We run spot welding lines for car bodies and need a floor-standing six-axis welding robot arm that carries the gun and brings its power, air and water to it.
The cells, floor studs and control cabinets are already in place.

1. 800 robots a year. Middle price class: cost matters, but downtime costs us more.
2. Payload 210 kg at the tool flange, with its centre up to 250 mm ahead of the flange and 200 mm to the side.
3. The wrist's centre must reach 2.8 m from the base's vertical axis, anywhere from 0.8 to 1.8 m above the floor. Some later orders will want the arm 100 mm shorter, without a new set of large parts.
4. The base turns ±180°, so that no direction is blind. The tool tilts ±110° and rolls ±300° with the gun connected.
5. Speeds of at least 75°/s at base, shoulder and elbow, 90°/s at the wrist and 160°/s for the tool's roll.
6. Repeatability ±0.2 mm.
7. Tool face to ISO 9409-1-160-6-M10. Our gun weighs 85 kg and has the same pattern with M10 threads. It needs 400 V weld power at 50 A, a signal cable, and three 10 mm hoses for air, water flow and water return.
8. The floor has eight M20 studs on a 1,110 mm circle.
9. Under 1.8 t with gun and anything that it stands on. Our truck must be able to lift the robot; its forks are 120 × 50 mm and spread to 1,000 mm between centres.
10. Supply 400 V three-phase, 22 kW. Our cabinet holds six servo drives, 24 V brake outputs and an RS-422 link.
11. Motors, gears and wrist to IP65, against spatter and cooling water.
12. Any motor must come off with the arm left in place and propped, and oil must drain without lifting the robot.

The designer's answer:

**What the load asks of six joints**

I number the joints A1 to A6 from base to tool. The payload weighs 2.06 kN. I put the flange 230 mm from the wrist's centre, so the load's centre lies up to √(480² + 200²) = 520 mm from it. Tilt (A5) and forearm roll (A4) then each hold 1.07 kN m, and tool roll (A6) 0.41 kN m.

For reach I set the shoulder 350 mm ahead of the base axis, with a 1,250 mm link arm and 1,300 mm from elbow to wrist centre. That gives 2.90 m at shoulder height. Bolted straight to the floor, with the shoulder at 750 mm, the robot would reach only 2.68 m at a height of 1.8 m. A 475 mm pedestal lifts the shoulder to 1,225 mm, and the reach becomes at least 2.83 m at both ends of the height band.

Stretched out level, the elbow (A3) holds 2.06 × 1.82 = 3.75 kN m of payload, plus about 1.2 of its own weight. The shoulder (A2) holds 2.06 × 3.07 = 6.3 kN m plus about 5.2. The own weights are estimates until the castings are weighed.

**Balancing the shoulder**

I want one motor type for the three main axes: 36 N m at standstill, 3,000 rpm. Through a 214:1 cycloidal reducer at 82 % efficiency it gives 6.3 kN m. That covers the elbow but not the shoulder's 11.5. A counterweight for the missing 5 kN m, 0.7 m behind the axis, would weigh over 700 kg and break the mass limit. A gas cylinder is compact but loses pressure. I choose coil springs in a barrel, pulled by a rod pinned 200 mm from A2. With the link arm level they pull 30.5 kN on a lever of 183 mm, which is 5.6 kN m. Upright they pull 5 kN on a lever of only 44 mm.

One spring of the same rate and stress would need 31.5 mm wire and would be about 294 mm long when solid, where only 250 mm remain at full pull. Three nested springs with 25, 20 and 15 mm wire fit.

The worst place for the drive is not the level arm. With the link arm leaning forward 45° and the forearm level, the load is about 9.6 kN m and the springs give 2.9. Lifting the remaining 6.7 takes 38 N m from the motor, slightly above its continuous 36. Reaching backward over the column is harder still: there the springs give only 1.8 of about 10 kN m, and lifting takes 47 N m. Holding takes about 31, because friction helps.

The barrel hangs on two trunnions beside the column. I estimate that the column's outrigger yields by 1 mm under full pull, so the trunnions run in spherical roller bearings. The outer one sits in a separate bracket, so that the barrel can come in from the side.

**Turning more than a full circle**

On the base axis, the A1 motor's body would reach 90 mm sideways, where the barrel already stands at 80 mm. I set the motor 130 mm off the axis and drive through a 24:80 gear pair into a 63:1 reducer, 210:1 in all. The reducer's own main bearings carry the robot.

A fixed stop can't allow ±185°, because its own width takes part of the circle. A dog under the reducer's flange therefore throws a lever on the base from one buffer to the other. It strikes near the buffer, so the lever's pivot carries little.

The worst tilt on the base is A2's peak of 16.4 kN m, plus the springs' 5.6, plus about 2 for weight ahead of the axis: 24 kN m. The worst-loaded floor stud then sees 4 × 24 / (8 × 1.11) = 11 kN.

**Three drives through one forearm**

Motors at the wrist would keep the shafts short. But three of 11 kg, a metre out, add 0.32 kN m to the elbow and crowd the gun. Behind the elbow they help to balance it. The price is three nested shafts almost a metre long: a 50 mm tube, a 35 mm tube and a 20 mm solid shaft. The solid one, 927 mm long, would whirl at (π/L)²√(EI/ρA) = 297 rad/s, or 2,800 rpm, below its running speed. A thin bearing at mid-span steadies it inside the 35 mm tube. I estimate a limit above 3,800 rpm, to be tested.

In the wrist, bevel pairs and side belts lead to reducers that sit at the joints themselves. The 0.3 mm of bevel play at 36 mm radius is 8 mrad, which A5's 163:1 cuts to 0.05 mrad. The control must correct A5 and A6 whenever A4 turns, and A6 whenever A5 turns.

Elbow and wrist need pins besides their screws. A5's case is held by eight M8 screws, whose friction gives 29.5 kN × 0.15 × 8 × 83 mm = 2.9 kN m, exactly the drive's peak. The eight M10 on the outputs of A4 and A5 do no better: on A4 they give 47 kN × 0.15 × 8 × 56 mm = 3.2 kN m, again just the peak. I limit the current on both axes to these peaks, but in a hard stop the reducer's friction adds to the motor. A5 then sees up to 2.9 / 0.82² = 4.3 kN m and A4 4.7, enough to slip and let the gun swing. By the same sum, friction at A3's case and output holds 17 and 15 kN m against 19, and at A6's output 2.6 against 3.1.

Dowel pins of 10 mm take the rest: four each at A5's case and at the outputs of A4 and A5, two at A3's case, six more at its output and two at A6's. They fit between the screws, so the reducers' flanges keep their size. The highest load is 1.5 kN m / (4 × 56 mm) = 7 kN a pin on A4, and as much on A3's output. That is 90 MPa of shear, where soft steel bears about 240. Hard stops with full payload are to be tested.

A 200 mm extension piece sits between forearm and wrist. A 100 mm piece and three shorter shafts make the shorter robot.

**Materials and making**

At 800 a year and up to 1.6 m long, the bodies are sand castings. Patterns cost little, and cores give hollow sections with walls of 11 to 12 mm. Base, column and link arm are ductile iron, more than twice as stiff as aluminium in the same section. Arm housing, extension and wrist housing are aluminium A356, because the joints behind must carry them. Large castings get 4 mm of stock on machined faces, small ones 2.5 mm.

Shafts are turned from 42CrMo4 and splined or keyed, and gears are cut from 16MnCr5 for case-hardening. The pedestal is laser-cut S235, rolled and welded. The hose housing is ABS sheet drawn over a form, hence its 5° side taper. Motors, reducers, bearings, belts, seals and buffers are bought.

**Leading cables and hoses round the joints**

Motor cables and gun lines enter at a plate on the base. Behind a removable band they lie in two rolling loops, which take up A1. The motor cables pass through the column and up the link arm. The gun lines go round the column in a thicker conduit, which slides through the upper link clamp as the elbow turns. A housing on the forearm keeps a reserve loop. The last clamp sits on a 130 mm adapter between flange and gun. A board in a box on the base reads the resolvers of all six motors and reports to the cabinet over RS-422.

**Assembly and service**

The A1 reducer goes into the column from below, then the base is screwed on, and the unit is set on the anchored pedestal. Link arm, counterbalance, arm and wrist follow. The screws between A2 reducer and column are reached from the column's recess, around the motor. A window in the pedestal gives access to the A1 drain plug.

**Check against the brief**

- *Payload:* met for holding at every joint; the wrist drives give 1.76, 1.60 and 0.95 kN m at A4 to A6. Slow lifting with the link arm leaning runs 6 % over the continuous rating forward and 30 % over it backward, so A2's mean torque over a working cycle must be worked out and motor heating is to be tested.
- *Reach:* met, 2.83 m at the worst height. The shorter arm isn't in the model yet: on a 100 mm piece the hose clamp's 120 mm foot needs another place.
- *Travel:* base ±185°, met. The tilt and roll joints do ±125° and ±350°, but with the gun connected the lines bend too tightly at +125° tilt beyond about −245° roll. Whether +110° with −300° is already clear of that corner is to be tested; until then programs must keep out. If it isn't, the lines need a longer free run.
- *Speed:* met at the motors' 3,000 rpm: 86, 84 and 84°/s, then 100 and 110°/s at the wrist and 184°/s for roll. Keeping it while lifting the full payload isn't shown: at 75°/s the shoulder's 38 to 47 N m take 11 to 13 kW and the elbow's 28 N m take 8 kW, each from a 5.5 kW motor. Their overload limits must be worked out, or larger motors chosen, before the test.
- *Repeatability:* to be tested.
- *Tool face, gun lines and floor studs:* met, with six M10 on 160 mm, 16 mm² weld cores, a signal cable, three 10 mm hoses, and eight 22 mm holes on 1,110 mm. The adapter gives the gun no centring spigot or pin, so the gun's position must be set again after each change. Before release it needs both, matched to the gun.
- *Mass:* met by estimate, 1,267 + 210 + 90 kg = 1.57 t for robot, pedestal and gun. Fork pockets and gun lines come on top, well within the 230 kg that remain.
- *Forks:* met for size, with 150 × 80 mm openings 949 mm apart. Balance on the forks is to be tested.
- *Supply:* 400 V, six drives, 24 V brakes and the RS-422 link are met. The motors' ratings add up to 23.7 kW, so 22 kW holds only if they never all run at full power; the control must cap their sum, losses included, which is to be tested.
- *IP65:* sealed for it at motors, reducers and wrist, to be tested. The connector housing and resolver box are only covered. A leaking water union could wet the 400 V terminals behind the same plate. A 20 mm hole in the housing's floor drains what collects there, about 8 l/min before the water stands 30 mm deep, still below the terminals. Keeping spray off them is missed: they need sealed shells of their own with a gland for each cable, and the room for these and for the cables' bends behind them is to be worked out.
- *Service:* met. Four screws free each motor, and 100 mm openings pass the 82 mm belt pulleys. A1 drains from below, A2 and A3 through plugs that turn to the bottom.
- *Cost:* not costed; that must follow before release. For downtime, the lives of springs, belts and reducers are still to be worked out.

Two weak spots remain. The six M10 between adapter and gun hold 47 kN × 0.15 × 6 × 80 mm = 3.4 kN m against A6's 3.1. But their heads press the aluminium adapter with 47 kN / 106 mm² = 440 MPa, where it yields at about 275. They need washers besides the pin, and are to be tested for slip. The six between adapter and tool flange press it as hard and need washers too. And A4, A5 and A6 have no buffers: past its range, A5's swing body meets the fork, so the control must hold these limits. Whether the buyer's cabinet can is yet to be asked; otherwise these joints need stops.

The model that follows still has open 400 V terminals. I won't release it until they are sealed.

design.py (build123d, millimetres) builds the pieces and their assembly, and ends with product, the parts list, where each made piece names the folder of its shop programs. Its other words: bodies: what moves as one, the first standing still; joins: how the copies of a body hold; joints: a tree, each at 0 in the pose drawn; stops: copies that meet at the end of a range; loops: pins that close a linkage; couples: gears, screws, belts and cables; followers: pushed along until they touch; springs: their two ends; order: each copy with the way it comes from, and how far; show: about six seconds of the product at work; stands: false if it is held, hung or bolted down; mounted: what a wall, door or bench holds; pushed: stays until it is moved on; yearly: how many are made in a year; spec: the ratings, loads, sizes and flows of such a product; drives: what moves each axis; tools: tool points with their payload; unit: two parts of one bought reducer or screw; harnesses: wires and cables with their ends, holds and runs, cut to length. Part 1 of 5:

FILE: design.py
"""Six-axis heavy robot of the 210 kg class with a 200 mm arm extension, on its pedestal, dressed for spot welding."""
import math
from functools import cache
from typing import NamedTuple

from build123d import *


X, Y, Z = Vector(1, 0, 0), Vector(0, 1, 0), Vector(0, 0, 1)
CUT = Mode.SUBTRACT
CENTRE = ((0, 0),)


def facing(normal, x=0, y=0, z=0):
    """The plane through a point that looks along an axis."""
    return Plane((x, y, z), Z if abs(normal.X) > 0.9 else X, normal)


def polar(radius, angle, x=0, y=0):
    return x + radius * math.cos(math.radians(angle)), y + radius * math.sin(math.radians(angle))


def ring(count, circle, start=0):
    return tuple(polar(circle / 2, start + 360 * k / count) for k in range(count))


def pair(distance):
    return (-distance / 2, 0), (distance / 2, 0)


class Bolts(NamedTuple):
    """A pattern of screws; grip is the thickness under their heads."""
    name: str
    points: tuple
    size: int
    length: int
    grip: float
    kind: str = "Cap screw"


class Holes(NamedTuple):
    """Holes that go into a plane; tool is drill, flat, ream or tap."""
    name: str
    plane: Plane
    points: tuple
    d: float
    depth: float
    tool: str = "drill"
    thread: float = 0


class Seat(NamedTuple):
    """A machined face or bore: a cylinder that stands on plane, drawn out by span along the plane's x.
    cored is the diameter that the casting leaves open; a journal stays standing in the middle."""
    name: str
    plane: Plane
    d: float
    height: float
    cored: float = 0
    fit: bool = False
    span: float = 0
    journal: float = 0


class Motor(NamedTuple):
    """A servo motor: flange face at z = 0, shaft toward -z, sockets on the +x side."""
    flange: float
    body: float
    notch: float
    spigot: float
    length: float
    cap: float
    total: float
    shaft: float
    shoulder: float
    spline: int
    end_thread: int
    socket: tuple
    bolts: Bolts


class Reducer(NamedTuple):
    """A cycloidal reducer with its own main bearings: output face at z = 0, body toward +z."""
    carrier: float
    bore: float
    nose: float
    front: float
    flange: float
    flange_from: float
    flange_to: float
    pilot: float
    body: float
    length: float
    case_bolts: Bolts
    carrier_bolts: Bolts


class Clamp(NamedTuple):
    """A conduit clamp: foot on z = 0 and along x, conduit along y."""
    bore: float
    height: float
    bolts: Bolts


# ---- Fits and standards
PITCH = {3: 0.5, 4: 0.7, 5: 0.8, 6: 1, 8: 1.25, 10: 1.5, 12: 1.75, 16: 2, 18: 1.5, 20: 2.5, 24: 3, 30: 2}
CLEARANCE = {3: 3.4, 4: 4.5, 5: 5.5, 6: 6.6, 8: 9, 10: 11, 12: 13.5, 16: 17.5, 20: 22, 24: 25}
SPOT_FACE = {5: 9.5, 6: 11, 8: 15, 10: 18, 12: 20, 16: 26, 18: 25, 24: 48}
PILOT_PLAY = 0.04  # comes off every spigot
WIDE_PLAY = 0.2  # off the large spigots of light-alloy castings
PILOT_OVER, LARGE_PILOT_OVER = 0.1, 0.2  # on milled pilots, whose bought spigots keep their size
TIGHT, SMALL_TIGHT = 0.02, 0.01  # interference of a pressed bearing ring; k5 on journals to 25 mm
LEAD_IN = 0.8
EDGE = 0.5
STOCK = 4  # on the machined faces of large castings
FINE_STOCK = 2.5  # on small ones
DOWEL, DOWEL_LENGTH = 10, 24

PEDESTAL_HEIGHT = 475
SHOULDER_X, SHOULDER_Z = 350, 750
LINK_LENGTH = 1250
ARM_DROP = 55
FOREARM, EXTENSION = 1100, 200
HAND = 230
A1, A2, A3, A5 = 90, -107, -88, -80
RANGES = {"A1": (-185 - A1, 185 - A1), "A2": (-146 - A2, -A2), "A3": (-119 - A3, 155 - A3),
          "A4": (-350, 350), "A5": (-125 - A5, 125 - A5), "A6": (-350, 350)}
LEAN = A2 + 90
WRIST_X = FOREARM + EXTENSION

# ---- Motors and reducers, to the sizes of their class
MAIN_MOTOR = Motor(192, 180, 60, 180, 250, 140, 320, 58, 20, 30, 10, (110, 24, 245), Bolts("main motor", ring(4, 215, 45), 12, 35, 16))
WRIST_MOTOR = Motor(142, 136, 45, 130, 180, 106, 222, 50, 16, 20, 8, (88, 20, 170), Bolts("wrist motor", ring(4, 165, 45), 10, 35, 14))
SPIGOT_DEPTH = 4
A1_REDUCER = Reducer(360, 70, 10, 430, 500, 50, 85, 430, 414, 134, Bolts("A1 case", ring(16, 468), 12, 55, 35), Bolts("A1 carrier", ring(12, 290, 15), 16, 60, 33))
A2_REDUCER = Reducer(340, 45, 59, 440, 440, 60, 95, 376, 360, 175, Bolts("A2 case", ring(16, 408, 11.25), 12, 45, 23), Bolts("A2 carrier", ring(16, 290, 11.25), 16, 70, 45))
A3_GROUPS = tuple(polar(95, group + 15 * k) for group in (90, 210, 330) for k in range(-2, 3))
A3_REDUCER = Reducer(226, 45, 13, 262, 330, 28, 50, 280, 264, 125, Bolts("A3 case", ring(16, 304, 11.25), 10, 45, 22), Bolts("A3 carrier", A3_GROUPS, 12, 60, 41))
A4_REDUCER = Reducer(140, 60, 12, 172, 208, 44, 58, 168, 166, 100, Bolts("A4 case", ring(16, 190, 11.25), 8, 30, 14), Bolts("A4 carrier", ring(8, 112, 22.5), 10, 90, 72))
A5_REDUCER = Reducer(128, 32, 11, 148, 182, 30, 46, 148, 148, 46, Bolts("A5 case", ring(8, 166, 22.5), 8, 20, 7), Bolts("A5 carrier", ring(8, 104, 22.5), 10, 50, 35))
A6_REDUCER = Reducer(146, 46, 8, 160, 192, 24, 40, 158, 156, 75, Bolts("A6 case", ring(12, 176, 15), 8, 30, 16), Bolts("A6 carrier", ring(6, 124), 10, 35, 19))
MAIN_DOWEL, A3_DOWEL = ((110, 0),), ((70, 0),)
# More dowels, which hold in a hard stop what the screws' friction doesn't
OUTPUT_PINS = {"A3": tuple(polar(95, gap + side) for gap in (90, 210, 330) for side in (-10, 10)), "A4": ring(4, 112), "A5": ring(4, 104), "A6": ring(2, 124, 90)}
CASE_PINS = {"A3": pair(304), "A5": ring(4, 166, 11.25)}
A1_MODULE, A1_PINION_TEETH, A1_GEAR_TEETH = 2.5, 24, 80
RATIO = {"A1": 63, "A2": 214, "A3": 214, "A4": 179, "A5": 163, "A6": 97}  # of the reducers
A1_GEAR_BOLTS = Bolts("centre gear", ring(6, 72), 8, 30, 20)
A1_GEAR_WIDTH, A1_GEAR_BORE, A1_INPUT_FLANGE = 30, 40, 12
A1_PINION_WIDTH, A1_PINION_LENGTH = 34, 46
A1_PINION_BOLT = Bolts("pinion", CENTRE, 10, 30, 12, "Button screw")

# ---- Pedestal and base; heights count from the foot
FOOT_R, FOOT_TOP = 500, 32
FLOOR_FLANGE_R, FLOOR_FLANGE_BORE, FLOOR_FLANGE_T = 615, 940, 20
TOP_RING_BORE, TOP_RING_T = 820, 25
SHELL_T = 8
SHELL_HEIGHT = PEDESTAL_HEIGHT - FLOOR_FLANGE_T - TOP_RING_T
WINDOW_ANGLE, WINDOW_FROM, WINDOW_TO = 36, 120, 270
ANCHORS = ring(8, 1110, 22.5)
FOOT_BOLTS = Bolts("foot", tuple(polar(470, 45 + 90 * k + side) for k in range(4) for side in (-8, 8)), 24, 60, 34, "Hex bolt")
FOOT_PINS = polar(470, 45), polar(470, 225)
BASE_FLOOR, BASE_FLOOR_TOP, TROUGH_FLOOR = 2, 26, 12  # the floor bears 24 kN m of tilt at 130 MPa
TOWER_TOP, TOWER_T, SUMP_DEPTH = 190, 35, 15  # the tower's top closes the oil room of A1
BAND_FROM, BAND_TO, BAND_R, BAND_TOP_R, BAND_T, BAND_LIP_R = 101, 300, 429, 392, 2, 355
BAND_SLOPE = (BAND_R - BAND_TOP_R) / (BAND_TO - BAND_FROM)
BAND_SCREW_Z, BAND_LAP, BAND_ARC = 113, 125, 179.8
BAND_SCREW_ANGLES = (30, 150, 210, 270, 330)
BAND_BOLT = Bolts("band", CENTRE, 6, 12, 2, "Button screw")
TROUGH_HALF, TROUGH_WALL, TROUGH_END, TROUGH_TOP = 200, 18, 630, 215
PLATE_T, LID_T = 4, 2
PLATE_BOLTS = Bolts("connector plate", tuple((s * (TROUGH_HALF - TROUGH_WALL / 2), v) for s in (-1, 1) for v in (-70, 70)), 6, 16, PLATE_T, "Button screw")
LID_BOLTS = Bolts("housing lid", tuple((s * (TROUGH_HALF - TROUGH_WALL / 2), v) for s in (-1, 1) for v in (440, 590)), 6, 12, LID_T, "Button screw")
PLATE_MIDDLE = 114
MOTOR_SOCKET, DATA_SOCKETS, WELD_SOCKET = (85, 35), ((40, -55), (-135, -20)), (-70, -20)  # on the plate: across, down
MEDIA_UNIONS = ((-135, 45), (-95, 45), (-55, 45))  # air, water flow, water return
DRAIN_AT, DRAIN_D = (-95, 570), 20  # in the housing's floor, below the unions
SOCKET_BOLTS = Bolts("motor socket", tuple((u, v) for u in (-65, 65) for v in (-16, 16)), 4, 10, 5)
SOCKET_WINDOW = (112, 35)
EARTH_BOLT = Bolts("earth", CENTRE, 6, 16, 1.7)
BOX_Y, BOX_Z, BOX_SIDE, BOX_DEPTH, BOX_WALL, BOX_LID_T = 548, 122, 160, 85, 4, 3
BOX_BOLTS = Bolts("resolver box", tuple((u, v) for u in (-71, 71) for v in (-71, 71)), 6, 100, BOX_DEPTH + BOX_LID_T)
BOARD_SIDE, BOARD_T, STANDOFF, STANDOFF_D = 120, 1.6, 8, 4.2
BOARD_BOLTS = Bolts("board", tuple((u, v) for u in (-54, 54) for v in (-54, 0, 54)), 3, 6, BOARD_T)

# ---- Trailing stop of A1: a dog under the reducer's flange throws a lever on the tower over, from one buffer to the other
LEVER_R, LEVER_Z, LEVER_LEAN = 214, 68, 34
LEVER_LENGTH, LEVER_WIDTH, LEVER_EYE, LEVER_REST, STOP_T = 121, 40, 52, 105, 25
LEVER_SCREW, LEVER_SHOULDER_D, LEVER_SHOULDER = Bolts("stop lever", CENTRE, 20, 27, 0), 25, 30  # ISO 7379
DOG_LENGTH, DOG_BAR, DOG_HEIGHT, DOG_NOSE, DOG_GRIP = 124, 28, 77, 40, 15
DOG_ANGLE = -180 / len(A1_REDUCER.case_bolts.points)  # between two of the case screws
DOG_R, DOG_SIDE = polar(A1_REDUCER.case_bolts.points[0][0], DOG_ANGLE)
DOG_BOLTS = Bolts("stop dog", pair(-2 * DOG_SIDE), 12, 70, DOG_GRIP + A1_REDUCER.case_bolts.grip)

# ---- Rotating column
RIM_R, RIM_FROM, RIM_TO, DECK_R, DECK_TOP, COLUMN_WALL = 450, 305, 319, 400, 395, 12
CHEEK_IN, CHEEK_OUT, HUB_R = -45, 290, 235
A1_MOTOR_AT, A1_MOTOR_Z, WELL_D = (-50, 120), 402, 284
A2_FACE_Y, A2_MOTOR_Y = 10, 55
REAR_X, REAR_KNEE, REAR_TOP, REAR_LEAN = -435, 420, 615, 12
REAR_TOP_X = REAR_X + (REAR_TOP - REAR_KNEE) * math.tan(math.radians(REAR_LEAN))
COVER_Y, COVER_WIDTH, COVER_T, COVER_LOWER, COVER_UPPER = 92, 260, 2, 100, 182
COVER_BOLTS = Bolts("column cover", ((0, -119), (0, 119)), 6, 12, COVER_T, "Button screw")
COVER_LOW_SCREW, COVER_HIGH_SCREW = 88, 160  # from the bend
CHEEK_SIDE = [(REAR_X, RIM_FROM), (REAR_X, REAR_KNEE, 4), (REAR_TOP_X, REAR_TOP), (-80, 672, 650), (225, 935), (SHOULDER_X, SHOULDER_Z), (520, 605), (355, 440, 90), (355, RIM_FROM)]
CHEEK_PLAN = [(-445, CHEEK_IN), (600, CHEEK_IN), (600, 30), (330, 215, 250), (140, CHEEK_OUT, 250), (-140, CHEEK_OUT, 250), (-445, 228)]
ROOM_SIDE = [(-423, RIM_TO), (-423, 419), (-384, 604, 10), (-75, 660, 660), (215, 908), (300, 750), (490, 592), (343, 445, 100), (343, DECK_TOP, 8), (-200, DECK_TOP), (-200, RIM_TO)]
ROOM_PLAN = [(-445, -33), (580, -33), (580, 29), (324, 204, 240), (138, 278, 240), (-139, 278, 240), (-445, 216)]
RECESS = [(520, 920, 169), (215, 920, 170), (85, 580, 65), (520, 580, 169)]
RECESS_WALL = [(532, 932, 181), (207, 932, 182), (68, 568, 77), (532, 568, 181)]
TRUNNION_X, TRUNNION_Z, BALANCER_Y = -348, 638, -235
BRACKET_IN, BRACKET_OUT, BRACKET_FOOT, BRACKET_FROM, BRACKET_TO = -405, -465, 425, -455, -140
POCKET_Z, POCKET_PITCH, POCKET_NEAR_X, POCKET_FAR_X, POCKET_FAR_Y = 462, 148, -200, -83, 300
POCKET_LENGTH, POCKET_WIDTH, POCKET_HEIGHT, POCKET_WALL, POCKET_CORNER = 420, 160, 90, 5, 10
POCKET_PLATE_T, POCKET_RISE, POCKET_PLATE_BELOW, POCKET_PLATE_ABOVE = 12, 90, 30, 135
BRACKET_BOLTS = Bolts("bracket", ((-POCKET_PITCH, 0), (0, 0)), 20, 110, 75, "Hex bolt")
BRACKET_PINS = ((-POCKET_PITCH - 25, 0), (25, 0))  # they take the springs' pull
POCKET_BOLTS = Bolts("fork pocket", ((0, 0), (POCKET_PITCH, 0)), 20, 45, 15, "Hex bolt")
A2_STOP_R, A2_STOP_ANGLES = 265, (157, -45)  # the rear and the forward buffer
A2_PEG_ANGLES = (90, 56)  # the link arm's pegs that meet them
BUFFER_D, BUFFER_HEIGHT, BUFFER_STUD = 48, 32, Bolts("buffer", CENTRE, 16, 16, 0)
GAUGE_STUD = Bolts("gauge cartridge", CENTRE, 12, 12, 0)
OIL_PLUG = Bolts("oil plug", CENTRE, 18, 12, 0)
GLAND_X, GLAND_Z = 205, 450  # where the cable set leaves the column

# ---- Conduits
HOSE_CLAMP = Clamp(60, 44, Bolts("hose clamp", pair(100), 8, 25, 12))
CABLE_CLAMP = Clamp(54, 38, Bolts("cable clamp", pair(88), 8, 25, 12))
LINE_CLAMP = Clamp(27, 22, Bolts("line clamp", pair(54), 6, 12, 5, "Button screw"))
BUNDLE_CLAMP, LEAD_CLAMP = CABLE_CLAMP._replace(bore=40.5), LINE_CLAMP._replace(bore=21)
SLIDING_CLAMP = HOSE_CLAMP._replace(bore=72)  # the conduit runs through it as the elbow turns
CLAMP_WIDTH = 30
LOOP_R, LOOP_LAY_R, LOOP_FLOOR, LOOP_ROOF = 326, 290, 36, 372  # the slack loops of A1

# ---- Counterbalance: z runs from the trunnions to the rod eye
CRANK = 200
PIN_X, PIN_Z = polar(CRANK, 180 - LEAN, SHOULDER_X, SHOULDER_Z)
EYE_Z = math.hypot(PIN_X - TRUNNION_X, PIN_Z - TRUNNION_Z)
BALANCER_TILT = math.degrees(math.atan2(PIN_Z - TRUNNION_Z, PIN_X - TRUNNION_X))
BARREL_R, BARREL_BORE, BARREL_REAR, BARREL_FLOOR, BARREL_FRONT = 155, 286, -195, 340, 362
GUIDE_FROM, GUIDE_TO, GUIDE_D = 310, 375, 84
BARREL_SIDE, JOURNAL_FROM = 168, 173
JOURNAL_D, JOURNAL_WIDTH, TRUNNION_BORE = 50, 28, 90  # sealed spherical roller bearings, which align themselves as the outrigger yields
CAP_T, CAP_SPIGOT = 18, 292
CAP_BOLTS = Bolts("end cap", tuple((u, v) for u in (-92, 92) for v in (-135, 135)), 12, 45, CAP_T - 1)
ROD_D, ROD_SHANK, ROD_THREAD, STROKE_IN, STROKE_OUT = 40, 50, 30, 5, 275
PISTON_D, PISTON_T, PISTON_HUB = 276, 20, 38
EYE_BACK, EYE_R, EYE_WIDTH, EYE_THREAD = 75, 36, 40, 34
ROD_LENGTH = 654
PISTON_Z = EYE_Z - EYE_BACK + EYE_THREAD - ROD_LENGTH
SPRING_FITTED = BARREL_FLOOR - PISTON_Z - PISTON_T
SPRINGS = {"outer": (270, 25, 5.5), "inner": (210, 20, 7.5), "core": (156, 15, 10)}  # outside, wire, active coils
SPRING_FREE = 558  # together 99 N/mm: 5 kN upright, 30.5 kN or 5.6 kN m with the link arm level
PISTON_STEP, FLOOR_STEP, INNER_SPIGOT, CORE_SPIGOT = 6, 8, 166, 122  # the core spring stands on the inner one's spigots
CORE_FITTED, CORE_FREE = (length - PISTON_STEP - FLOOR_STEP for length in (SPRING_FITTED, SPRING_FREE))
BUSH_SEAT, BUSH_LENGTH = 44, 40  # H7; a wrapped bush is made oversize and takes its size from the seat
PIN_FOOT_Y, LUG_Y, LUG_R, CLEVIS = -178, -303, 56, 46
CLEVIS_BACK, CLEVIS_WEB = -155, 22  # a web behind the rod eye ties the outer lug to the hub
PIN_BOLT = Bolts("rod pin", CENTRE, 12, 150, 131)

# ---- Link arm: origin on A2, z toward A3
# z, rear edge, front edge, inner face, crease, crown
LINK_ROWS = [(0, -212, 212, -90, -275, -325), (125, -180, 202, -90, -330, -372), (250, -143, 190, -93, -366, -402),
             (375, -130, 178, -103, -383, -416), (500, -127, 167, -117, -388, -420), (625, -127, 157, -133, -386, -417),
             (750, -128, 149, -149, -378, -408), (875, -130, 143, -163, -364, -394), (1000, -132, 138, -174, -343, -373),
             (1125, -133, 135, -181, -312, -343), (LINK_LENGTH, -133, 133, -184, -268, -300)]
LINK_WALL = 11
LINK_HUB_R, LINK_HUB_Y, LINK_FLOOR_Y, LINK_RIM_Y = 220, A2_FACE_Y - A2_REDUCER.flange_to, -190, -210
HEAD_R, HEAD_Y, A3_FACE_Y, HEAD_FLOOR_Y, HEAD_RIM_Y, HEAD_RECESS_R = 138, -179, -185, -228, -262, 118
LINK_BOSSES, LINK_BOSS_Y = tuple((x, z) for x in (-58, 92) for z in (520, 680)), -412
LINK_PORT, LINK_PORT_Y, LINK_VENT_Z, PORT_D = (18, 600), -422, 805, 60
LINK_HOSE_PADS = ((25, -425, 190), (0, -400, 1085))
LINK_CABLE_PADS = ((45, -232, -40), (0, -262, 1205))
ELBOW_LEAN = 22  # the upper clamps turn the conduits away from the elbow
A3_STOP_R, A3_STOP_ANGLES, A3_PEG_ANGLE = 200, (-61, -119), 18

# ---- Arm: origin on A3, x toward the wrist
# x, half width, bottom, top, corner radius below and above
ARM_ROWS = [(-194, 92, -300, 184, 18, 18), (-100, 98, -296, 178, 28, 22), (0, 100, -266, 160, 40, 30), (100, 100, -234, 122, 52, 42),
            (200, 101, -203, 84, 66, 58), (300, 103, -178, 62, 82, 78), (390, 106, -166, 54, 96, 96), (475, 107, -163, 53, 103, 103),
            (552, 107, -162, 52, 104, 104)]
ARM_WALL = 11
ARM_REAR, ARM_REAR_WALL, ARM_FRONT, ARM_FLANGE_T, TUBE_D = -190, 23, 565, 18, 232
ARM_HUB_R, ARM_HUB_Y, A3_MOTOR_Y = 168, A3_FACE_Y + A3_REDUCER.flange_to, 104
MOTOR_PITCH = 160
WRIST_MOTOR_Z = {"A4": MOTOR_PITCH - ARM_DROP, "A5": -MOTOR_PITCH - ARM_DROP, "A6": -ARM_DROP}
DRIVE_BORE, DRIVE_SHOULDER = 85, -72  # the pulleys' bearings
ARM_BOLTS = Bolts("arm flange", ring(16, 208, 11.25), 10, 35, ARM_FLANGE_T)
WRIST_BOLTS = Bolts("wrist flange", ring(12, 160, 15), 10, 35, 18)
ARM_PILOT, WRIST_PILOT, PILOT_LENGTH = 184, 136, 5
ARM_PORT_X, ARM_PORT_Y = 420, 110
ARM_OIL_ANGLE, ARM_OIL_Y = 22.5, -102
ARM_HOSE_PAD, ARM_CABLE_PAD = (328, 0, 80), (205, 0, 106)

# ---- Belts and shafts
BELT_PITCH, BELT_WIDTH, BELT_LAND, BELT_BACK = 8, 20, 0.686, 1.6  # HTD 8M
GROOVE_D, GROOVE_SINK = 5.3, 0.95
ARM_TEETH, WRIST_TEETH, PULLEY_FACE = 30, 24, 24
A5_BELT_X, A4_BELT_X = -150, -114
BELT_TAKE_UP = 1  # the A4 and A5 motors slide so far in their pilots and screw holes to tension the belts
TENSIONER_X, TENSIONER_D, TENSIONER_HUB, TENSIONER_THROW, TENSIONER_RISE = (-122, -88), 52, 24, 5, 5.5  # eccentric rollers for the wrist belts
TENSIONER_BOLT = Bolts("tensioner", CENTRE, 8, 40, 26)
MOTOR_PULLEY_LENGTH, WRIST_PULLEY_LENGTH = 84, 29
A4_SPLINE, A5_SPLINE, A6_SPLINE = 50, 35, 20  # involute splines, module 1
SPLINE_LENGTH, RUN_OUT = 26, 14
TUBE_WALL = 4
END_FLOAT = 1  # each splined shaft is so much shorter than the room between its hubs
A4_TUBE_X, A4_TUBE_LENGTH = -112, 992
A5_TUBE_X, A5_TUBE_LENGTH = -159, 994
A6_SHAFT_X, A6_SHAFT_LENGTH = -138, 928
STEADY_X = 324  # a bearing steadies the A6 shaft in the middle; its outer ring floats in the A5 tube, which is honed tube with an H8 bore
A6_SLEEVE_LENGTH, A6_SLEEVE_D, A3_SLEEVE_LENGTH, A3_SLEEVE_D = 76, 25, 80, 40
A3_SHAFT_D, A3_SHAFT_LENGTH = 35, 144

# ---- Wrist: origin where A4, A5 and A6 meet
A4_FACE = -314
WRIST_HOUSING_LENGTH = WRIST_X + A4_FACE - A4_REDUCER.flange_to - ARM_FRONT - EXTENSION
FORK_ROWS = [(-320, 91, 91, 88), (-280, 101, 93, 76), (-230, 105, 92, 50), (-180, 105, 85, 30), (-130, 105, 76, 18), (-70, 105, 76, 14)]  # x, half width, half height, corner
CHEEK_R, FORK_GAP, FORK_SIDE = 100, 76, 112
FORK_THROAT = [(-215, 115), (-163, 52, 20), (-126, 38, 20), (-98, 0, 30), (-126, -38, 20), (-163, -52, 20), (-215, -115), (130, -115), (130, 115)]
A5_CROSS_X, A6_CROSS_X = -244, -160  # the bevel pairs
BEVEL_MODULE, BEVEL_TEETH, BEVEL_FACE, BEVEL_BACKLASH = 3, 24, 12, 0.3
BEVEL_FRONT, BEVEL_WEB, BEVEL_BACK = 31, 42, 52  # from the apex
HUB_BORE, KEY, KEY_LENGTH, KEY_SINK = 20, 6, 18, 3.5  # DIN 6885
END_BOLT = Bolts("shaft end", CENTRE, 8, 16, 2.5, "Button screw")
PULLEY_BOLT = Bolts("motor pulley", CENTRE, 8, 70, 54)
CARTRIDGE_D, CARTRIDGE_FLANGE, CARTRIDGE_FLANGE_T = 80, 106, 10
CARTRIDGE_BOLTS = Bolts("cartridge", ring(4, 93, 45), 5, 16, 4.5)
TRUNNION_D, TRUNNION_FOOT, TRUNNION_BEARING = 110, 72, 94  # the swing body's second bearing
TRUNNION_BOLTS = Bolts("swing trunnion", ring(6, 95, 30), 6, 40, 28)
NOSE_BEARING_X, NOSE_FACE_X, NOSE_BORE = -168, -108, 37
PINION_LENGTH = WRIST_X + A5_CROSS_X - (A5_TUBE_X + A5_TUBE_LENGTH - SPLINE_LENGTH - RUN_OUT)
WRIST_COVER_T, WRIST_COVER_HEIGHT = 8, 43
WRIST_COVER_RING = tuple(polar(83, 45 * k) for k in range(-3, 4))
WRIST_COVER_TAIL = ((-200, -61), (-200, 61), (-286, -46), (-286, 46))
WRIST_COVER_BOLTS = Bolts("wrist cover", WRIST_COVER_RING + WRIST_COVER_TAIL, 6, 16, WRIST_COVER_T - 1)
WRIST_COVER_R, WRIST_COVER_WAIST, HOOD_R = 96, 71, 50
A5_FACE_Y, SWING_HALF = -66, 74
FLANGE_T, FLANGE_D, FLANGE_RECESS, FLANGE_RECESS_DEPTH = 30, 200, 100, 10  # ISO 9409-1-160-6-M10
A6_FACE = HAND - FLANGE_T
TOOL_BOLTS = Bolts("tool", ring(6, 160, 30), 10, 35, 20)
TOOL_PIN = ((80, 0),)
ADAPTER_LENGTH = 130

# ---- Hose housing: origin on the parting of its shells
HOUSING_Z, HOUSING_TILT = 298, 4.5
SHELL_DEPTH, SHELL_WALL, SHELL_RIM = 58, 3, 18
HOUSING_REAR, HOUSING_NOSE, HOUSING_INLET, HOUSING_SPAN, HOUSING_LEG = -350, 545, 60, 296, 62
SHELL_BOLTS = Bolts("hose housing", ((480, -74), (200, -74), (-100, -74), (-362, 148), (-100, 370), (30, 370), (480, 74), (200, 74)), 5, 16, 2 * SHELL_WALL)
TRAY_BOLTS = Bolts("tray", ((-165, 110), (-165, 190), (20, HOUSING_SPAN), (20, 0), (360, 0)), 6, 12, SHELL_WALL + 1.6, "Button screw")
CARRIER_T = 6
REAR_POST, FRONT_POST, POST_D = 50, 135, 25
REAR_POST_BOLTS = Bolts("rear post", ((-150, -42), (-150, 42)), 10, 80, REAR_POST + CARRIER_T)
FRONT_POST_BOLTS = Bolts("front post", ((425, 0), (470, 0)), 10, 160, FRONT_POST + CARRIER_T)
INLET_CLAMP, OUTLET_GUIDE = (HOUSING_INLET + 22, HOUSING_SPAN), (HOUSING_NOSE + 24, 0)

FOOT = Pos(0, 0, PEDESTAL_HEIGHT)
LINK = FOOT * Pos(SHOULDER_X, 0, SHOULDER_Z) * Rot(0, LEAN, 0)
ARM = LINK * Pos(0, 0, LINK_LENGTH) * Rot(0, A3 - 90, 0)
FORK = ARM * Pos(WRIST_X, 0, -ARM_DROP)
SWING = FORK * Rot(0, A5, 0)
TOOL = SWING * facing(X, HAND).location
BALANCER = FOOT * Pos(TRUNNION_X, BALANCER_Y, TRUNNION_Z) * Rot(0, 90 - BALANCER_TILT, 0)
HOUSING_ON_ARM = Pos(0, 0, HOUSING_Z) * Rot(0, HOUSING_TILT, 0)
HOUSING = ARM * HOUSING_ON_ARM


# ---- Features; each works on the part that is being built
def outline(points):
    """A closed wire through corners (u, v) or (u, v, radius)."""
    corners, ends = [Vector(p[0], p[1]) for p in points], []
    for k, (point, here) in enumerate(zip(points, corners)):
        if len(point) < 3:
            ends.append((here,))
            continue
        back, on = (corners[k - 1] - here).normalized(), (corners[(k + 1) % len(corners)] - here).normalized()
        half = math.radians(back.get_angle(on)) / 2
        reach = point[2] / math.tan(half)
        ends.append((here + back * reach, here + (back + on).normalized() * (point[2] / math.sin(half) - point[2]), here + on * reach))
    edges = []
    for before, corner in zip(ends[-1:] + ends, ends):
        edges.append(Edge.make_line(before[-1], corner[0]))
        if len(corner) == 3:
            edges.append(Edge.make_three_point_arc(*corner))
    return Wire(edges)


def region(points, plane=Plane.XY):
    return Face(outline(points)).moved(plane.location)


def turned(points, plane=Plane.XY, mode=Mode.ADD):
    """Revolves corners (radius, height) about the plane's normal."""
    section = region(points, Plane(plane.origin, plane.x_dir, -plane.y_dir))
    return revolve(section, Axis(plane.origin, plane.z_dir), mode=mode)


def prism(points, plane, depth, mode=Mode.ADD):
    return extrude(region(points, plane), depth, dir=plane.z_dir, mode=mode)


def side_prism(points, y0, y1, mode=Mode.ADD):
    """Corners (x, z), extruded between two values of y."""
    return prism(points, facing(-Y, y=max(y0, y1)), abs(y1 - y0), mode)


def oblong(length, width, radius=0, u=0, v=0):
    return [(u + a * length / 2, v + b * width / 2, radius)[:3 if radius else 2] for a, b in ((1, 1), (-1, 1), (-1, -1), (1, -1))]


def pattern(profile, plane, points=CENTRE, mode=Mode.ADD):
    """Copies of a turned feature at points of a plane."""
    feature = turned(profile, mode=Mode.PRIVATE).solid()
    add([feature.moved(plane.location * Pos(u, v)) for u, v in points], mode=mode)


def post(plane, d, height, points=CENTRE, mode=Mode.ADD, draft=0):
    """Round bosses or bores; d holds at the plane, and draft widens them from there."""
    pattern([(0, 0), (d / 2, 0), (d / 2 + abs(height) * math.tan(math.radians(draft)), height), (0, height)], plane, points, mode)


def steps(start, *stages):
    """The corners (radius, z) of stages (diameter, up to z)."""
    corners = []
    for d, end in stages:
        corners += [(d / 2, start), (d / 2, end)]
        start = end
    return corners


def chamfered(outside, inside=None):
    """A turned piece's outside and bore, each from its low end up, with the square outer corners broken."""
    inside = inside or [(0, outside[0][1]), (0, outside[-1][1])]
    loop, broken = [Vector(*p) for p in outside + inside[::-1]], []
    for k, here in enumerate(loop):
        back, on = loop[k - 1] - here, loop[(k + 1) % len(loop)] - here
        square = here.X > 0 and abs(back.dot(on)) < 1e-6 and on.cross(back).Z > 0 and min(back.length, on.length) > 2.5 * EDGE
        broken.append([(p.X, p.Y) for p in ([here + back.normalized() * EDGE, here + on.normalized() * EDGE] if square else [here])])
    return sum(broken[:len(outside)], []), sum(broken[len(outside):], [])[::-1]


def lathe(outside, inside=None):
    outside, inside = chamfered(outside, inside)
    turned(outside + inside[::-1])


def tapped(bolts, plane, points=None, through=0):
    """Blind, or through a wall of that thickness."""
    thread = math.ceil(through + 2.5 * PITCH[bolts.size] if through else bolts.length - bolts.grip + 1.5 * PITCH[bolts.size])
    return Holes(bolts.name, plane, points or bolts.points, bolts.size, thread + math.ceil(2 * PITCH[bolts.size]), "tap", thread)


def cleared(bolts, plane):
    """Clearance holes; plane lies under the heads."""
    return Holes(bolts.name, plane, bolts.points, CLEARANCE[bolts.size], bolts.grip + 1)


def spotted(bolts, plane, depth=4, d=None):
    """Spot faces or counterbores that end on plane."""
    return Holes(bolts.name, plane.offset(depth), bolts.points, d or SPOT_FACE[bolts.size], depth, "flat")


def dowelled(plane, points):
    return Holes("dowel", plane, points, DOWEL, DOWEL_LENGTH / 2 + 2, "ream")


def ported(bolts, plane, depth=4, d=None, through=0):
    """A tapped hole with its spot face."""
    return [spotted(bolts, plane, depth, d), tapped(bolts, plane, through=through)]


def drill(*groups):
    for holes in groups:
        r = holes.d / 2
        core = r - PITCH[holes.d] / 2 if holes.tool == "tap" else r
        wall = [(r, -holes.thread), (core, -holes.thread)] if holes.tool == "tap" else []
        point = 0 if holes.tool == "flat" or core > 12.5 else 0.6 * core
        pattern([(0, 0), (r, 0), *wall, (core, -holes.depth), (0, -holes.depth - point)], holes.plane, holes.points, CUT)


def machine(*seats):
    for seat in seats:
        r, top, pin = seat.d / 2, seat.height, seat.journal / 2
        if seat.span:
            with BuildSketch(seat.plane) as track:
                with Locations((seat.span / 2, 0)):
                    SlotCenterToCenter(seat.span, seat.d)
            extrude(track.sketch, top, mode=CUT)
        else:
            mouth = [(r, top - LEAD_IN), (r + LEAD_IN, top)] if seat.fit else [(r, top)]
            turned([(pin, 0), (r, 0), *mouth, (pin, top)], seat.plane, CUT)


def tooth_gap(module, teeth, backlash):
    """One flank of an involute tooth gap that lies on +x: its foot, its pitch point and its tip."""
    pitch, pressure = module * teeth / 2, math.radians(20)
    flank = []
    for r in (pitch - 1.05 * module, pitch, pitch + module):
        roll = math.acos(min(pitch * math.cos(pressure) / r, 1))
        half = (math.pi * module / 2 + backlash) / (2 * pitch) + math.tan(roll) - roll - math.tan(pressure) + pressure
        flank.append(Vector(r * math.cos(half), r * math.sin(half)))
    return flank


def hob(module, teeth, start, end):
    """Involute teeth, with a gap on +x."""
    flank = tooth_gap(module, teeth, 0.04 * module)
    other, root, edges = [Vector(p.X, -p.Y) for p in flank[::-1]], Vector(module * (teeth / 2 - 1.25), 0), []
    for k in range(teeth):
        for arc in (other, (other[-1], root, flank[0]), flank):
            edges.append(Edge.make_three_point_arc(*(p.rotate(Axis.Z, 360 * k / teeth) for p in arc)))
        edges.append(Edge.make_line(flank[-1].rotate(Axis.Z, 360 * k / teeth), other[0].rotate(Axis.Z, 360 * (k + 1) / teeth)))
    teeth_outline = Wire(edges).scale(1 - 0.02 / (module * teeth))
    extrude(Face(Wire.make_circle(module * (teeth / 2 + 2)), [teeth_outline]).moved(Pos(0, 0, start)), end - start, dir=Z, mode=CUT)


def spline_hole(d):
    """The broach's outline for a spline of module 1 and outside diameter d."""
    teeth, corners = d - 2, []
    slope = math.tan(math.radians(20 + 90 / teeth))
    for k in range(teeth):
        for rise, side in ((1.05, -1), (-0.8, -1), (-0.8, 1), (1.05, 1)):
            r = teeth / 2 + rise
            corners.append(polar(r, 360 * k / teeth + side * math.degrees(math.asin((math.pi / 4 - 0.01 + rise * slope) / r))))
    return corners


def spline_bore(d):
    """The hole that the broach starts from."""
    return d - 4


def broach(d, start, end):
    prism(spline_hole(d), Plane.XY.offset(start), end - start, CUT)


KEYWAY_TO = HUB_BORE / 2 + KEY - KEY_SINK + 0.3


def keyway(start, end):
    prism(oblong(KEYWAY_TO, KEY, u=KEYWAY_TO / 2), Plane.XY.offset(start), end - start, CUT)


def key_seat(middle):
    return Seat("key seat", facing(X, HUB_BORE / 2 - KEY_SINK, 0, middle - (KEY_LENGTH - KEY) / 2), KEY, KEY_SINK + 0.5, span=KEY_LENGTH - KEY)


def pad(clamp, plane, depth):
    """The cast pad under a conduit clamp."""
    prism(oblong(2 * clamp.bolts.points[1][0] + 24, CLAMP_WIDTH + 4, 10), plane.offset(-depth), depth)


def clamp_flat(clamp, plane):
    """The milled flat under a conduit clamp on a round piece."""
    return Seat("clamp flat", plane, 2 * clamp.bolts.points[1][0] + CLAMP_WIDTH + 4, 3)


def radial(radius, angle, z, normal=Z):
    """A level plane at a radius, its x pointing outward."""
    return Plane((*polar(radius, angle), z), (*polar(1, angle), 0), normal)


def sideways(radius, angle, z):
    """An upright plane at a radius that looks outward, its y pointing up."""
    return Plane((*polar(radius, angle), z), (*polar(1, angle + 90), 0), (*polar(1, angle), 0))


# ---- Pedestal
def make_floor_flange():
    with BuildPart() as flange:
        with BuildSketch():
            Circle(FLOOR_FLANGE_R)
            Circle(FLOOR_FLANGE_BORE / 2, mode=CUT)
            with Locations(*ANCHORS):
                Circle(CLEARANCE[20] / 2, mode=CUT)
        extrude(amount=FLOOR_FLANGE_T)
    return flange.part


def make_pedestal_shell():
    with BuildPart() as shell:
        with BuildSketch():
            Circle(FOOT_R)
            Circle(FOOT_R - SHELL_T, mode=CUT)
        extrude(amount=SHELL_HEIGHT)
        window = [(0, 0), polar(2 * FOOT_R, 90 - WINDOW_ANGLE / 2), polar(2 * FOOT_R, 90 + WINDOW_ANGLE / 2)]
        prism(window, Plane.XY.offset(WINDOW_FROM), WINDOW_TO - WINDOW_FROM, CUT)
    return shell.part


TOP_RING_HOLES = [tapped(FOOT_BOLTS, Plane.XY.offset(TOP_RING_T)), dowelled(Plane.XY.offset(TOP_RING_T), FOOT_PINS)]


def make_top_ring():
    with BuildPart() as top:
        with BuildSketch():
            Circle(FOOT_R + 4)
            Circle(TOP_RING_BORE / 2, mode=CUT)
        extrude(amount=TOP_RING_T)
        drill(*TOP_RING_HOLES)
    return top.part


# ---- Base frame
def band_r(z):
    """The inside of the band."""
    return BAND_R - (z - BAND_FROM) * BAND_SLOPE


BAND_SCREWS = [Plane((*polar(band_r(BAND_SCREW_Z), a), BAND_SCREW_Z), z_dir=(*polar(1, a), BAND_SLOPE)) for a in BAND_SCREW_ANGLES]
PLATE_FACE = facing(Y, 0, TROUGH_END, PLATE_MIDDLE)
BOX_FACE = facing(X, TROUGH_HALF, BOX_Y, BOX_Z)
BASE_HOSE_PAD, BASE_CABLE_PAD = radial(LOOP_R, 135, LOOP_FLOOR), radial(LOOP_R, 45, LOOP_FLOOR)
EARTH_BOSS = facing(Z, -10, 480, LOOP_FLOOR)
A1_OUTPUT = facing(Z, z=TOWER_TOP)
A1_CARRIER_HEADS = facing(-Z, z=TOWER_TOP - A1_REDUCER.carrier_bolts.grip)
A1_DRAIN = facing(-Z, z=TOWER_TOP - TOWER_T + 2)
LEVER_FACE = sideways(LEVER_R, DOG_ANGLE + 180 - A1, LEVER_Z)
A1_BUFFERS = [Plane(LEVER_FACE.location * Rot(0, 0, side * LEVER_LEAN) * Pos(-side * (LEVER_WIDTH + BUFFER_D) / 2, LEVER_REST)) for side in (1, -1)]
FOOT_WASHERS = facing(Z, z=FOOT_TOP - 2)
BASE_SEATS = [Seat("foot", facing(-Z), 2 * FOOT_R + 4, STOCK, cored=820),
              Seat("A1 carrier pilot", A1_OUTPUT, A1_REDUCER.carrier + LARGE_PILOT_OVER, 8, cored=150, fit=True)]
BASE_HOLES = [spotted(FOOT_BOLTS, FOOT_WASHERS, 8), cleared(FOOT_BOLTS, FOOT_WASHERS), dowelled(facing(-Z), [(u, -v) for u, v in FOOT_PINS]),
              spotted(A1_REDUCER.carrier_bolts, A1_CARRIER_HEADS), cleared(A1_REDUCER.carrier_bolts, A1_CARRIER_HEADS), dowelled(A1_OUTPUT, MAIN_DOWEL),
              *[tapped(BAND_BOLT, plane, through=14) for plane in BAND_SCREWS],
              tapped(PLATE_BOLTS, PLATE_FACE), tapped(LID_BOLTS, facing(Z, z=TROUGH_TOP)), tapped(BOX_BOLTS, BOX_FACE),
              tapped(HOSE_CLAMP.bolts, BASE_HOSE_PAD), tapped(CABLE_CLAMP.bolts, BASE_CABLE_PAD), tapped(EARTH_BOLT, EARTH_BOSS),
              Holes("drain", facing(Z, *DRAIN_AT, BASE_FLOOR_TOP), CENTRE, DRAIN_D, BASE_FLOOR_TOP - TROUGH_FLOOR + 1),
              *ported(OIL_PLUG, A1_DRAIN, through=18), tapped(LEVER_SCREW, LEVER_FACE, through=30), *[tapped(BUFFER_STUD, plane) for plane in A1_BUFFERS]]


def base_casting():
    """Foot ring, floor and the tower that carries A1, with the connector housing at the back."""
    lap_from, lap_to = band_r(BAND_FROM - 1) - 0.1, band_r(BAND_LAP) - 0.1
    with BuildPart() as base:
        turned([(FOOT_R, -STOCK), (FOOT_R - 2, FOOT_TOP, 5), (442, FOOT_TOP + 2, 4), (437, BAND_FROM - 1, 3), (lap_from, BAND_FROM - 1), (lap_to, BAND_LAP),
                (412, BAND_LAP, 3), (422, BASE_FLOOR_TOP, 10), (212, BASE_FLOOR_TOP, 34), (198, TOWER_TOP + 8, 4), (176, TOWER_TOP + 8), (175.5, TOWER_TOP + STOCK),
                (80, TOWER_TOP + STOCK), (79, TOWER_TOP - SUMP_DEPTH, 6), (0, TOWER_TOP - SUMP_DEPTH), (0, TOWER_TOP - TOWER_T), (182, TOWER_TOP - TOWER_T, 12),
                (186, BASE_FLOOR, 12), (410, BASE_FLOOR, 3), (414, -STOCK)])
        post(LEVER_FACE, LEVER_EYE, -12, draft=5)
        for plane in A1_BUFFERS:
            post(plane, BUFFER_D + 4, -54, draft=5)
        post(facing(Z, z=BAND_FROM - 4), 40, -70, [polar(434, a) for a in BAND_SCREW_ANGLES if a % 90 == 0], draft=5)
        prism([(392, TROUGH_FLOOR), (TROUGH_END, TROUGH_FLOOR), (TROUGH_END, TROUGH_TOP), (400, TROUGH_TOP), (400, BAND_FROM - 4), (380, BAND_FROM - 4), (380, FOOT_TOP)],
              Plane.YZ.offset(-TROUGH_HALF), 2 * TROUGH_HALF)
        inside = TROUGH_HALF - TROUGH_WALL
        with BuildSketch(facing(Z, z=BASE_FLOOR_TOP)):
            add(region(oblong(2 * inside, 400, v=TROUGH_END - 100)))
            Circle(447, mode=CUT)
        extrude(amount=TROUGH_TOP, mode=CUT)
        side_prism(oblong(2 * inside, 400, 10, v=BASE_FLOOR_TOP + 200), 340, 460, CUT)  # the cables pass under the band
        prism(oblong(118, 118, 12), BOX_FACE, -TROUGH_WALL, CUT)
        post(EARTH_BOSS, 20, -16, draft=5)
        pad(HOSE_CLAMP, BASE_HOSE_PAD, 16)
        pad(CABLE_CLAMP, BASE_CABLE_PAD, 16)
    return base.part


def make_base_frame():
    with BuildPart() as base:
        add(base_casting())
        machine(*BASE_SEATS)
        drill(*BASE_HOLES)
    return base.part


LEVER_PIVOT = Holes("pivot", Plane.XY.offset(STOP_T), CENTRE, LEVER_SHOULDER_D + 0.5, STOP_T + 1)


def make_stop_lever():
    with BuildPart() as lever:
        with BuildSketch() as side:
            Circle(LEVER_EYE / 2)
            with Locations((0, LEVER_LENGTH / 2)):
                SlotCenterToCenter(LEVER_LENGTH, LEVER_WIDTH, rotation=90)
            fillet(side.vertices().filter_by_position(Axis.Y, 1, LEVER_EYE / 2), 20)
        extrude(amount=STOP_T)
        drill(LEVER_PIVOT)
    return lever.part


DOG_HEADS = facing(-Y, y=-DOG_GRIP)
DOG_HOLES = [spotted(DOG_BOLTS, DOG_HEADS, DOG_BAR - DOG_GRIP), cleared(DOG_BOLTS._replace(grip=DOG_GRIP), DOG_HEADS)]


def dog_outline(seat=0):
    """A T whose bar lies against the reducer's flange."""
    half = [(DOG_LENGTH / 2, seat), (DOG_LENGTH / 2, -DOG_BAR, 3), (DOG_NOSE / 2, -DOG_BAR, 10), (DOG_NOSE / 2, -DOG_HEIGHT, 12)]
    return half + [(-u, *rest) for u, *rest in half[::-1]]


def make_stop_dog():
    with BuildPart() as dog:
        prism(dog_outline(), Plane.XY.offset(-STOP_T / 2), STOP_T)
        drill(*DOG_HOLES)
    return dog.part


BAND_FRONT_ANGLES = [a for a in BAND_SCREW_ANGLES if a > 180]
BAND_HOLES = [cleared(BAND_BOLT._replace(grip=4), plane.offset(BAND_T + 1)) for a, plane in zip(BAND_SCREW_ANGLES, BAND_SCREWS) if a in BAND_FRONT_ANGLES]
BAND_LEAN = math.atan(BAND_SLOPE)
BAND_OUT, BAND_RISE = polar(BAND_T, math.degrees(BAND_LEAN))
BAND_EDGE = BAND_TO - BAND_T - BAND_RISE


def half_ring(points):
    """Revolves corners (radius, z) round the side toward -y."""
    revolve(region(points, Plane.XZ.rotated((0, 0, 270 - BAND_ARC / 2))), Axis.Z, BAND_ARC)


def make_base_band():
    """One of two halves; they come off sideways to open the cable room."""
    with BuildPart() as band:
        half_ring([(BAND_R, BAND_FROM), (BAND_R + BAND_OUT, BAND_FROM + BAND_RISE), (band_r(BAND_EDGE) + BAND_OUT, BAND_EDGE + BAND_RISE), (band_r(BAND_EDGE), BAND_EDGE)])
        drill(*BAND_HOLES)
    return band.part


def make_band_lip():
    """It stiffens the band and keeps the cable loops from the column's rim"""
    outside = band_r(BAND_EDGE) + BAND_OUT
    with BuildPart() as lip:
        half_ring([(BAND_LIP_R, 0), (outside, 0), (outside, BAND_T), (BAND_LIP_R, BAND_T)])
    return lip.part


PLATE_HOLES = [tapped(SOCKET_BOLTS, facing(Z, *MOTOR_SOCKET, PLATE_T))]


def make_connector_plate():
    with BuildPart() as plate:
        with BuildSketch():
            RectangleRounded(2 * TROUGH_HALF, 2 * (TROUGH_TOP - PLATE_MIDDLE), 4)
            with Locations(MOTOR_SOCKET):
                RectangleRounded(*SOCKET_WINDOW, 3, mode=CUT)  # size 24 B bulkhead housing
            for points, d in ((PLATE_BOLTS.points, CLEARANCE[6]), (DATA_SOCKETS, 23.4), ([WELD_SOCKET], 40.4), (MEDIA_UNIONS, 20.4)):
                with Locations(*points):
                    Circle(d / 2, mode=CUT)
        extrude(amount=PLATE_T)
        drill(*PLATE_HOLES)
    return plate.part


def make_housing_lid():
    with BuildPart() as lid:
        with BuildSketch():
            add(region([(TROUGH_HALF, 0), (TROUGH_HALF, TROUGH_END + PLATE_T, 4), (-TROUGH_HALF, TROUGH_END + PLATE_T, 4), (-TROUGH_HALF, 0)]))
            Circle(math.ceil(band_r(TROUGH_TOP)) + BAND_T + 1, mode=CUT)
            with Locations(*LID_BOLTS.points):
                Circle(CLEARANCE[6] / 2, mode=CUT)
        extrude(amount=LID_T)
    return lid.part


def make_resolver_box():
    """A length of extruded enclosure profile with a screw port in each corner."""
    with BuildPart() as box:
        with BuildSketch() as section:
            RectangleRounded(BOX_SIDE, BOX_SIDE, 9)
            for turn in (0, 90):
                Rectangle(BOX_SIDE - 2 * BOX_WALL, BOX_SIDE - 34, rotation=turn, mode=CUT)
            fillet(section.face().inner_wires()[0].vertices(), 4)
            with Locations(*BOX_BOLTS.points):
                Circle(CLEARANCE[6] / 2, mode=CUT)
        extrude(amount=BOX_DEPTH)
    return box.part


def make_box_lid():
    with BuildPart() as lid:
        with BuildSketch():
            RectangleRounded(BOX_SIDE, BOX_SIDE, 9)
            for points, d in ((BOX_BOLTS.points, CLEARANCE[6]), (BOARD_BOLTS.points, STANDOFF_D)):
                with Locations(*points):
                    Circle(d / 2, mode=CUT)
        extrude(amount=BOX_LID_T)
    return lid.part


def make_resolver_board():
    with BuildPart() as board:
        with BuildSketch():
            Rectangle(BOARD_SIDE, BOARD_SIDE)
            with Locations(*BOARD_BOLTS.points):
                Circle(1.6, mode=CUT)
        extrude(amount=BOARD_T)
    return board.part


# ---- Rotating column
A1_CASE_FACE = facing(-Z, z=TOWER_TOP + A1_REDUCER.flange_to)
A1_MOTOR_FACE = facing(Z, *A1_MOTOR_AT, A1_MOTOR_Z)
A2_OUTPUT = facing(-Y, SHOULDER_X, A2_FACE_Y, SHOULDER_Z)
A2_MOTOR_FACE = facing(Y, SHOULDER_X, A2_MOTOR_Y, SHOULDER_Z)
SHOULDER = facing(Y, SHOULDER_X, 0, SHOULDER_Z)
INNER_TRUNNION = facing(-Y, TRUNNION_X, BALANCER_Y + JOURNAL_FROM, TRUNNION_Z)
BRACKET_FACE = facing(-Y, POCKET_NEAR_X, BRACKET_IN, POCKET_Z)
POCKET_FACE = facing(Y, POCKET_FAR_X, POCKET_FAR_Y, POCKET_Z)
COVER_BEND = facing(-X, REAR_X, COVER_Y, REAR_KNEE)
COVER_SCREWS = [Plane(COVER_BEND.location * Pos(-COVER_LOW_SCREW, 0)), Plane(COVER_BEND.location * Rot(0, REAR_LEAN, 0) * Pos(COVER_HIGH_SCREW, 0))]
A2_BUFFERS = [Plane(facing(-Y, SHOULDER_X, CHEEK_IN, SHOULDER_Z).location * Rot(0, 0, angle) * Pos(A2_STOP_R, 0)) for angle in A2_STOP_ANGLES]
DECK_HOSE_PAD, DECK_CABLE_PAD = radial(LOOP_R, 205, LOOP_ROOF, -Z), radial(LOOP_R, 122, LOOP_ROOF, -Z)
RIM_HOSE_PADS = [radial(470, a, 336) for a in (125, 58, -20)]
GLAND_PAD = facing(Z, GLAND_X, CHEEK_IN - 22, GLAND_Z - CABLE_CLAMP.height)
COLUMN_GAUGES = [radial(428, -80, RIM_TO), facing(Z, SHOULDER_X, CHEEK_IN + 24, SHOULDER_Z + HUB_R + 6)]
COLUMN_OIL = facing(Z, 60, -150, DECK_TOP - 1)
COLUMN_SEATS = [
    Seat("A1 case face", A1_CASE_FACE, 512, STOCK, cored=410),
    Seat("A1 case pilot", A1_CASE_FACE.offset(-17), A1_REDUCER.pilot + LARGE_PILOT_OVER, 17, cored=418, fit=True),
    Seat("A1 motor face", A1_MOTOR_FACE, 268, STOCK, cored=70),
    Seat("A1 motor pilot", A1_MOTOR_FACE.offset(-SPIGOT_DEPTH), MAIN_MOTOR.spigot + PILOT_OVER, SPIGOT_DEPTH, cored=70, fit=True),
    Seat("A2 carrier pilot", A2_OUTPUT, A2_REDUCER.carrier + LARGE_PILOT_OVER, 12, cored=50, fit=True),
    Seat("A2 input seal", A2_OUTPUT.offset(-9), 62, 9, cored=50, fit=True),
    Seat("trunnion face", INNER_TRUNNION, 126, STOCK, cored=60),
    Seat("trunnion bearing", INNER_TRUNNION.offset(-JOURNAL_WIDTH), TRUNNION_BORE - TIGHT, JOURNAL_WIDTH, cored=68, fit=True),
    Seat("bracket face", facing(-Y, -400, BRACKET_IN, BRACKET_FOOT + 39), 78, STOCK, span=260),
    Seat("A2 motor face", A2_MOTOR_FACE, 320, STOCK, cored=50),
    Seat("A2 motor pilot", A2_MOTOR_FACE.offset(-SPIGOT_DEPTH), MAIN_MOTOR.spigot + PILOT_OVER, SPIGOT_DEPTH, cored=50, fit=True),
    *[Seat("fork pocket pad", Plane((POCKET_FAR_X + u, POCKET_FAR_Y, 440), Z, Y), 70, STOCK, span=210) for u, _ in POCKET_BOLTS.points]]

COLUMN_HOLES = [
    tapped(A1_REDUCER.case_bolts, A1_CASE_FACE), tapped(MAIN_MOTOR.bolts, A1_MOTOR_FACE), tapped(MAIN_MOTOR.bolts, A2_MOTOR_FACE),
    cleared(A2_REDUCER.carrier_bolts, A2_MOTOR_FACE), dowelled(A2_OUTPUT, MAIN_DOWEL), tapped(BRACKET_BOLTS, BRACKET_FACE, through=48),
    *[tapped(POCKET_BOLTS, facing(Y, POCKET_FAR_X, POCKET_FAR_Y, POCKET_Z + rise), through=36) for rise in (0, 165)],
    *[tapped(COVER_BOLTS, plane, through=COLUMN_WALL) for plane in COVER_SCREWS], *[tapped(BUFFER_STUD, plane) for plane in A2_BUFFERS], dowelled(BRACKET_FACE, BRACKET_PINS),
    *[tapped(HOSE_CLAMP.bolts, plane) for plane in (DECK_HOSE_PAD, *RIM_HOSE_PADS)],
    *[tapped(CABLE_CLAMP.bolts, plane) for plane in (DECK_CABLE_PAD, GLAND_PAD)],
    *[tapped(GAUGE_STUD, plane, through=18) for plane in COLUMN_GAUGES], *ported(OIL_PLUG, COLUMN_OIL, through=20)]


def cheek(side, plan, rounding):
    """The column's cheek, or the room in it, with the outer edge of its back rounded."""
    with BuildPart() as block:
        side_prism(side, CHEEK_IN - 5, CHEEK_OUT + 5)
        prism(plan, Plane.XY, 2 * SHOULDER_Z, Mode.INTERSECT)
        fillet([e for e in block.edges() if min(v.Y for v in e.vertices()) > 200 and min(v.Z for v in e.vertices()) > 600 and e.center().X < 215], rounding)
    return block.part


def column_rooms():
    """What the inner cores leave open: the cable room under the deck, the gear chamber, and the hollow cheek and hub."""
    roof, case = DECK_TOP - COLUMN_WALL, TOWER_TOP + A1_REDUCER.flange_to - STOCK
    with BuildPart() as rooms:
        add(cheek(ROOM_SIDE, ROOM_PLAN, 8))
        turned([(150, -33), (HUB_R - COLUMN_WALL, -33, 8), (HUB_R - COLUMN_WALL, 208, 38), (184, 254), (150, 254)], SHOULDER)
        post(SHOULDER.offset(CHEEK_IN), 372, A2_MOTOR_Y - CHEEK_IN, mode=CUT)
        side_prism(RECESS_WALL, A2_MOTOR_Y - 8, CHEEK_OUT, CUT)
        post(facing(Z, z=DECK_TOP), 500, -100, mode=CUT)
        post(A1_MOTOR_FACE.offset(STOCK), 262, -20, mode=CUT)
        post(INNER_TRUNNION, 120, -40, mode=CUT)
        post(facing(-Y, GLAND_X, CHEEK_IN, GLAND_Z), 64, -20)
        for u, _ in POCKET_BOLTS.points:
            side_prism(oblong(50, 220, 20, POCKET_FAR_X + u, 545), 264, CHEEK_OUT, CUT)
        turned([(0, 200), (DECK_R - 10, 200), (DECK_R - COLUMN_WALL, roof, 8), (250, roof, 32), (252, case), (211, case), (210, 327, 4), (186, 329), (182, 374, 8), (0, 374)])
        post(A1_MOTOR_FACE.offset(STOCK), 80, -40)
        post(facing(Z, *A1_MOTOR_AT, 560), WELL_D, 400)
        prism([(RIM_TO, -107), (588, -107, 12), (588, 107, 12), (RIM_TO, 107)], facing(-X, -380, COVER_Y), 100)  # behind the cover
        post(facing(Y, -376, 190, 372), 86, 90)  # the tool hose leaves here
        post(facing(X, 60, 125, 665), 84, 110)  # to the A2 motor
    return rooms.part
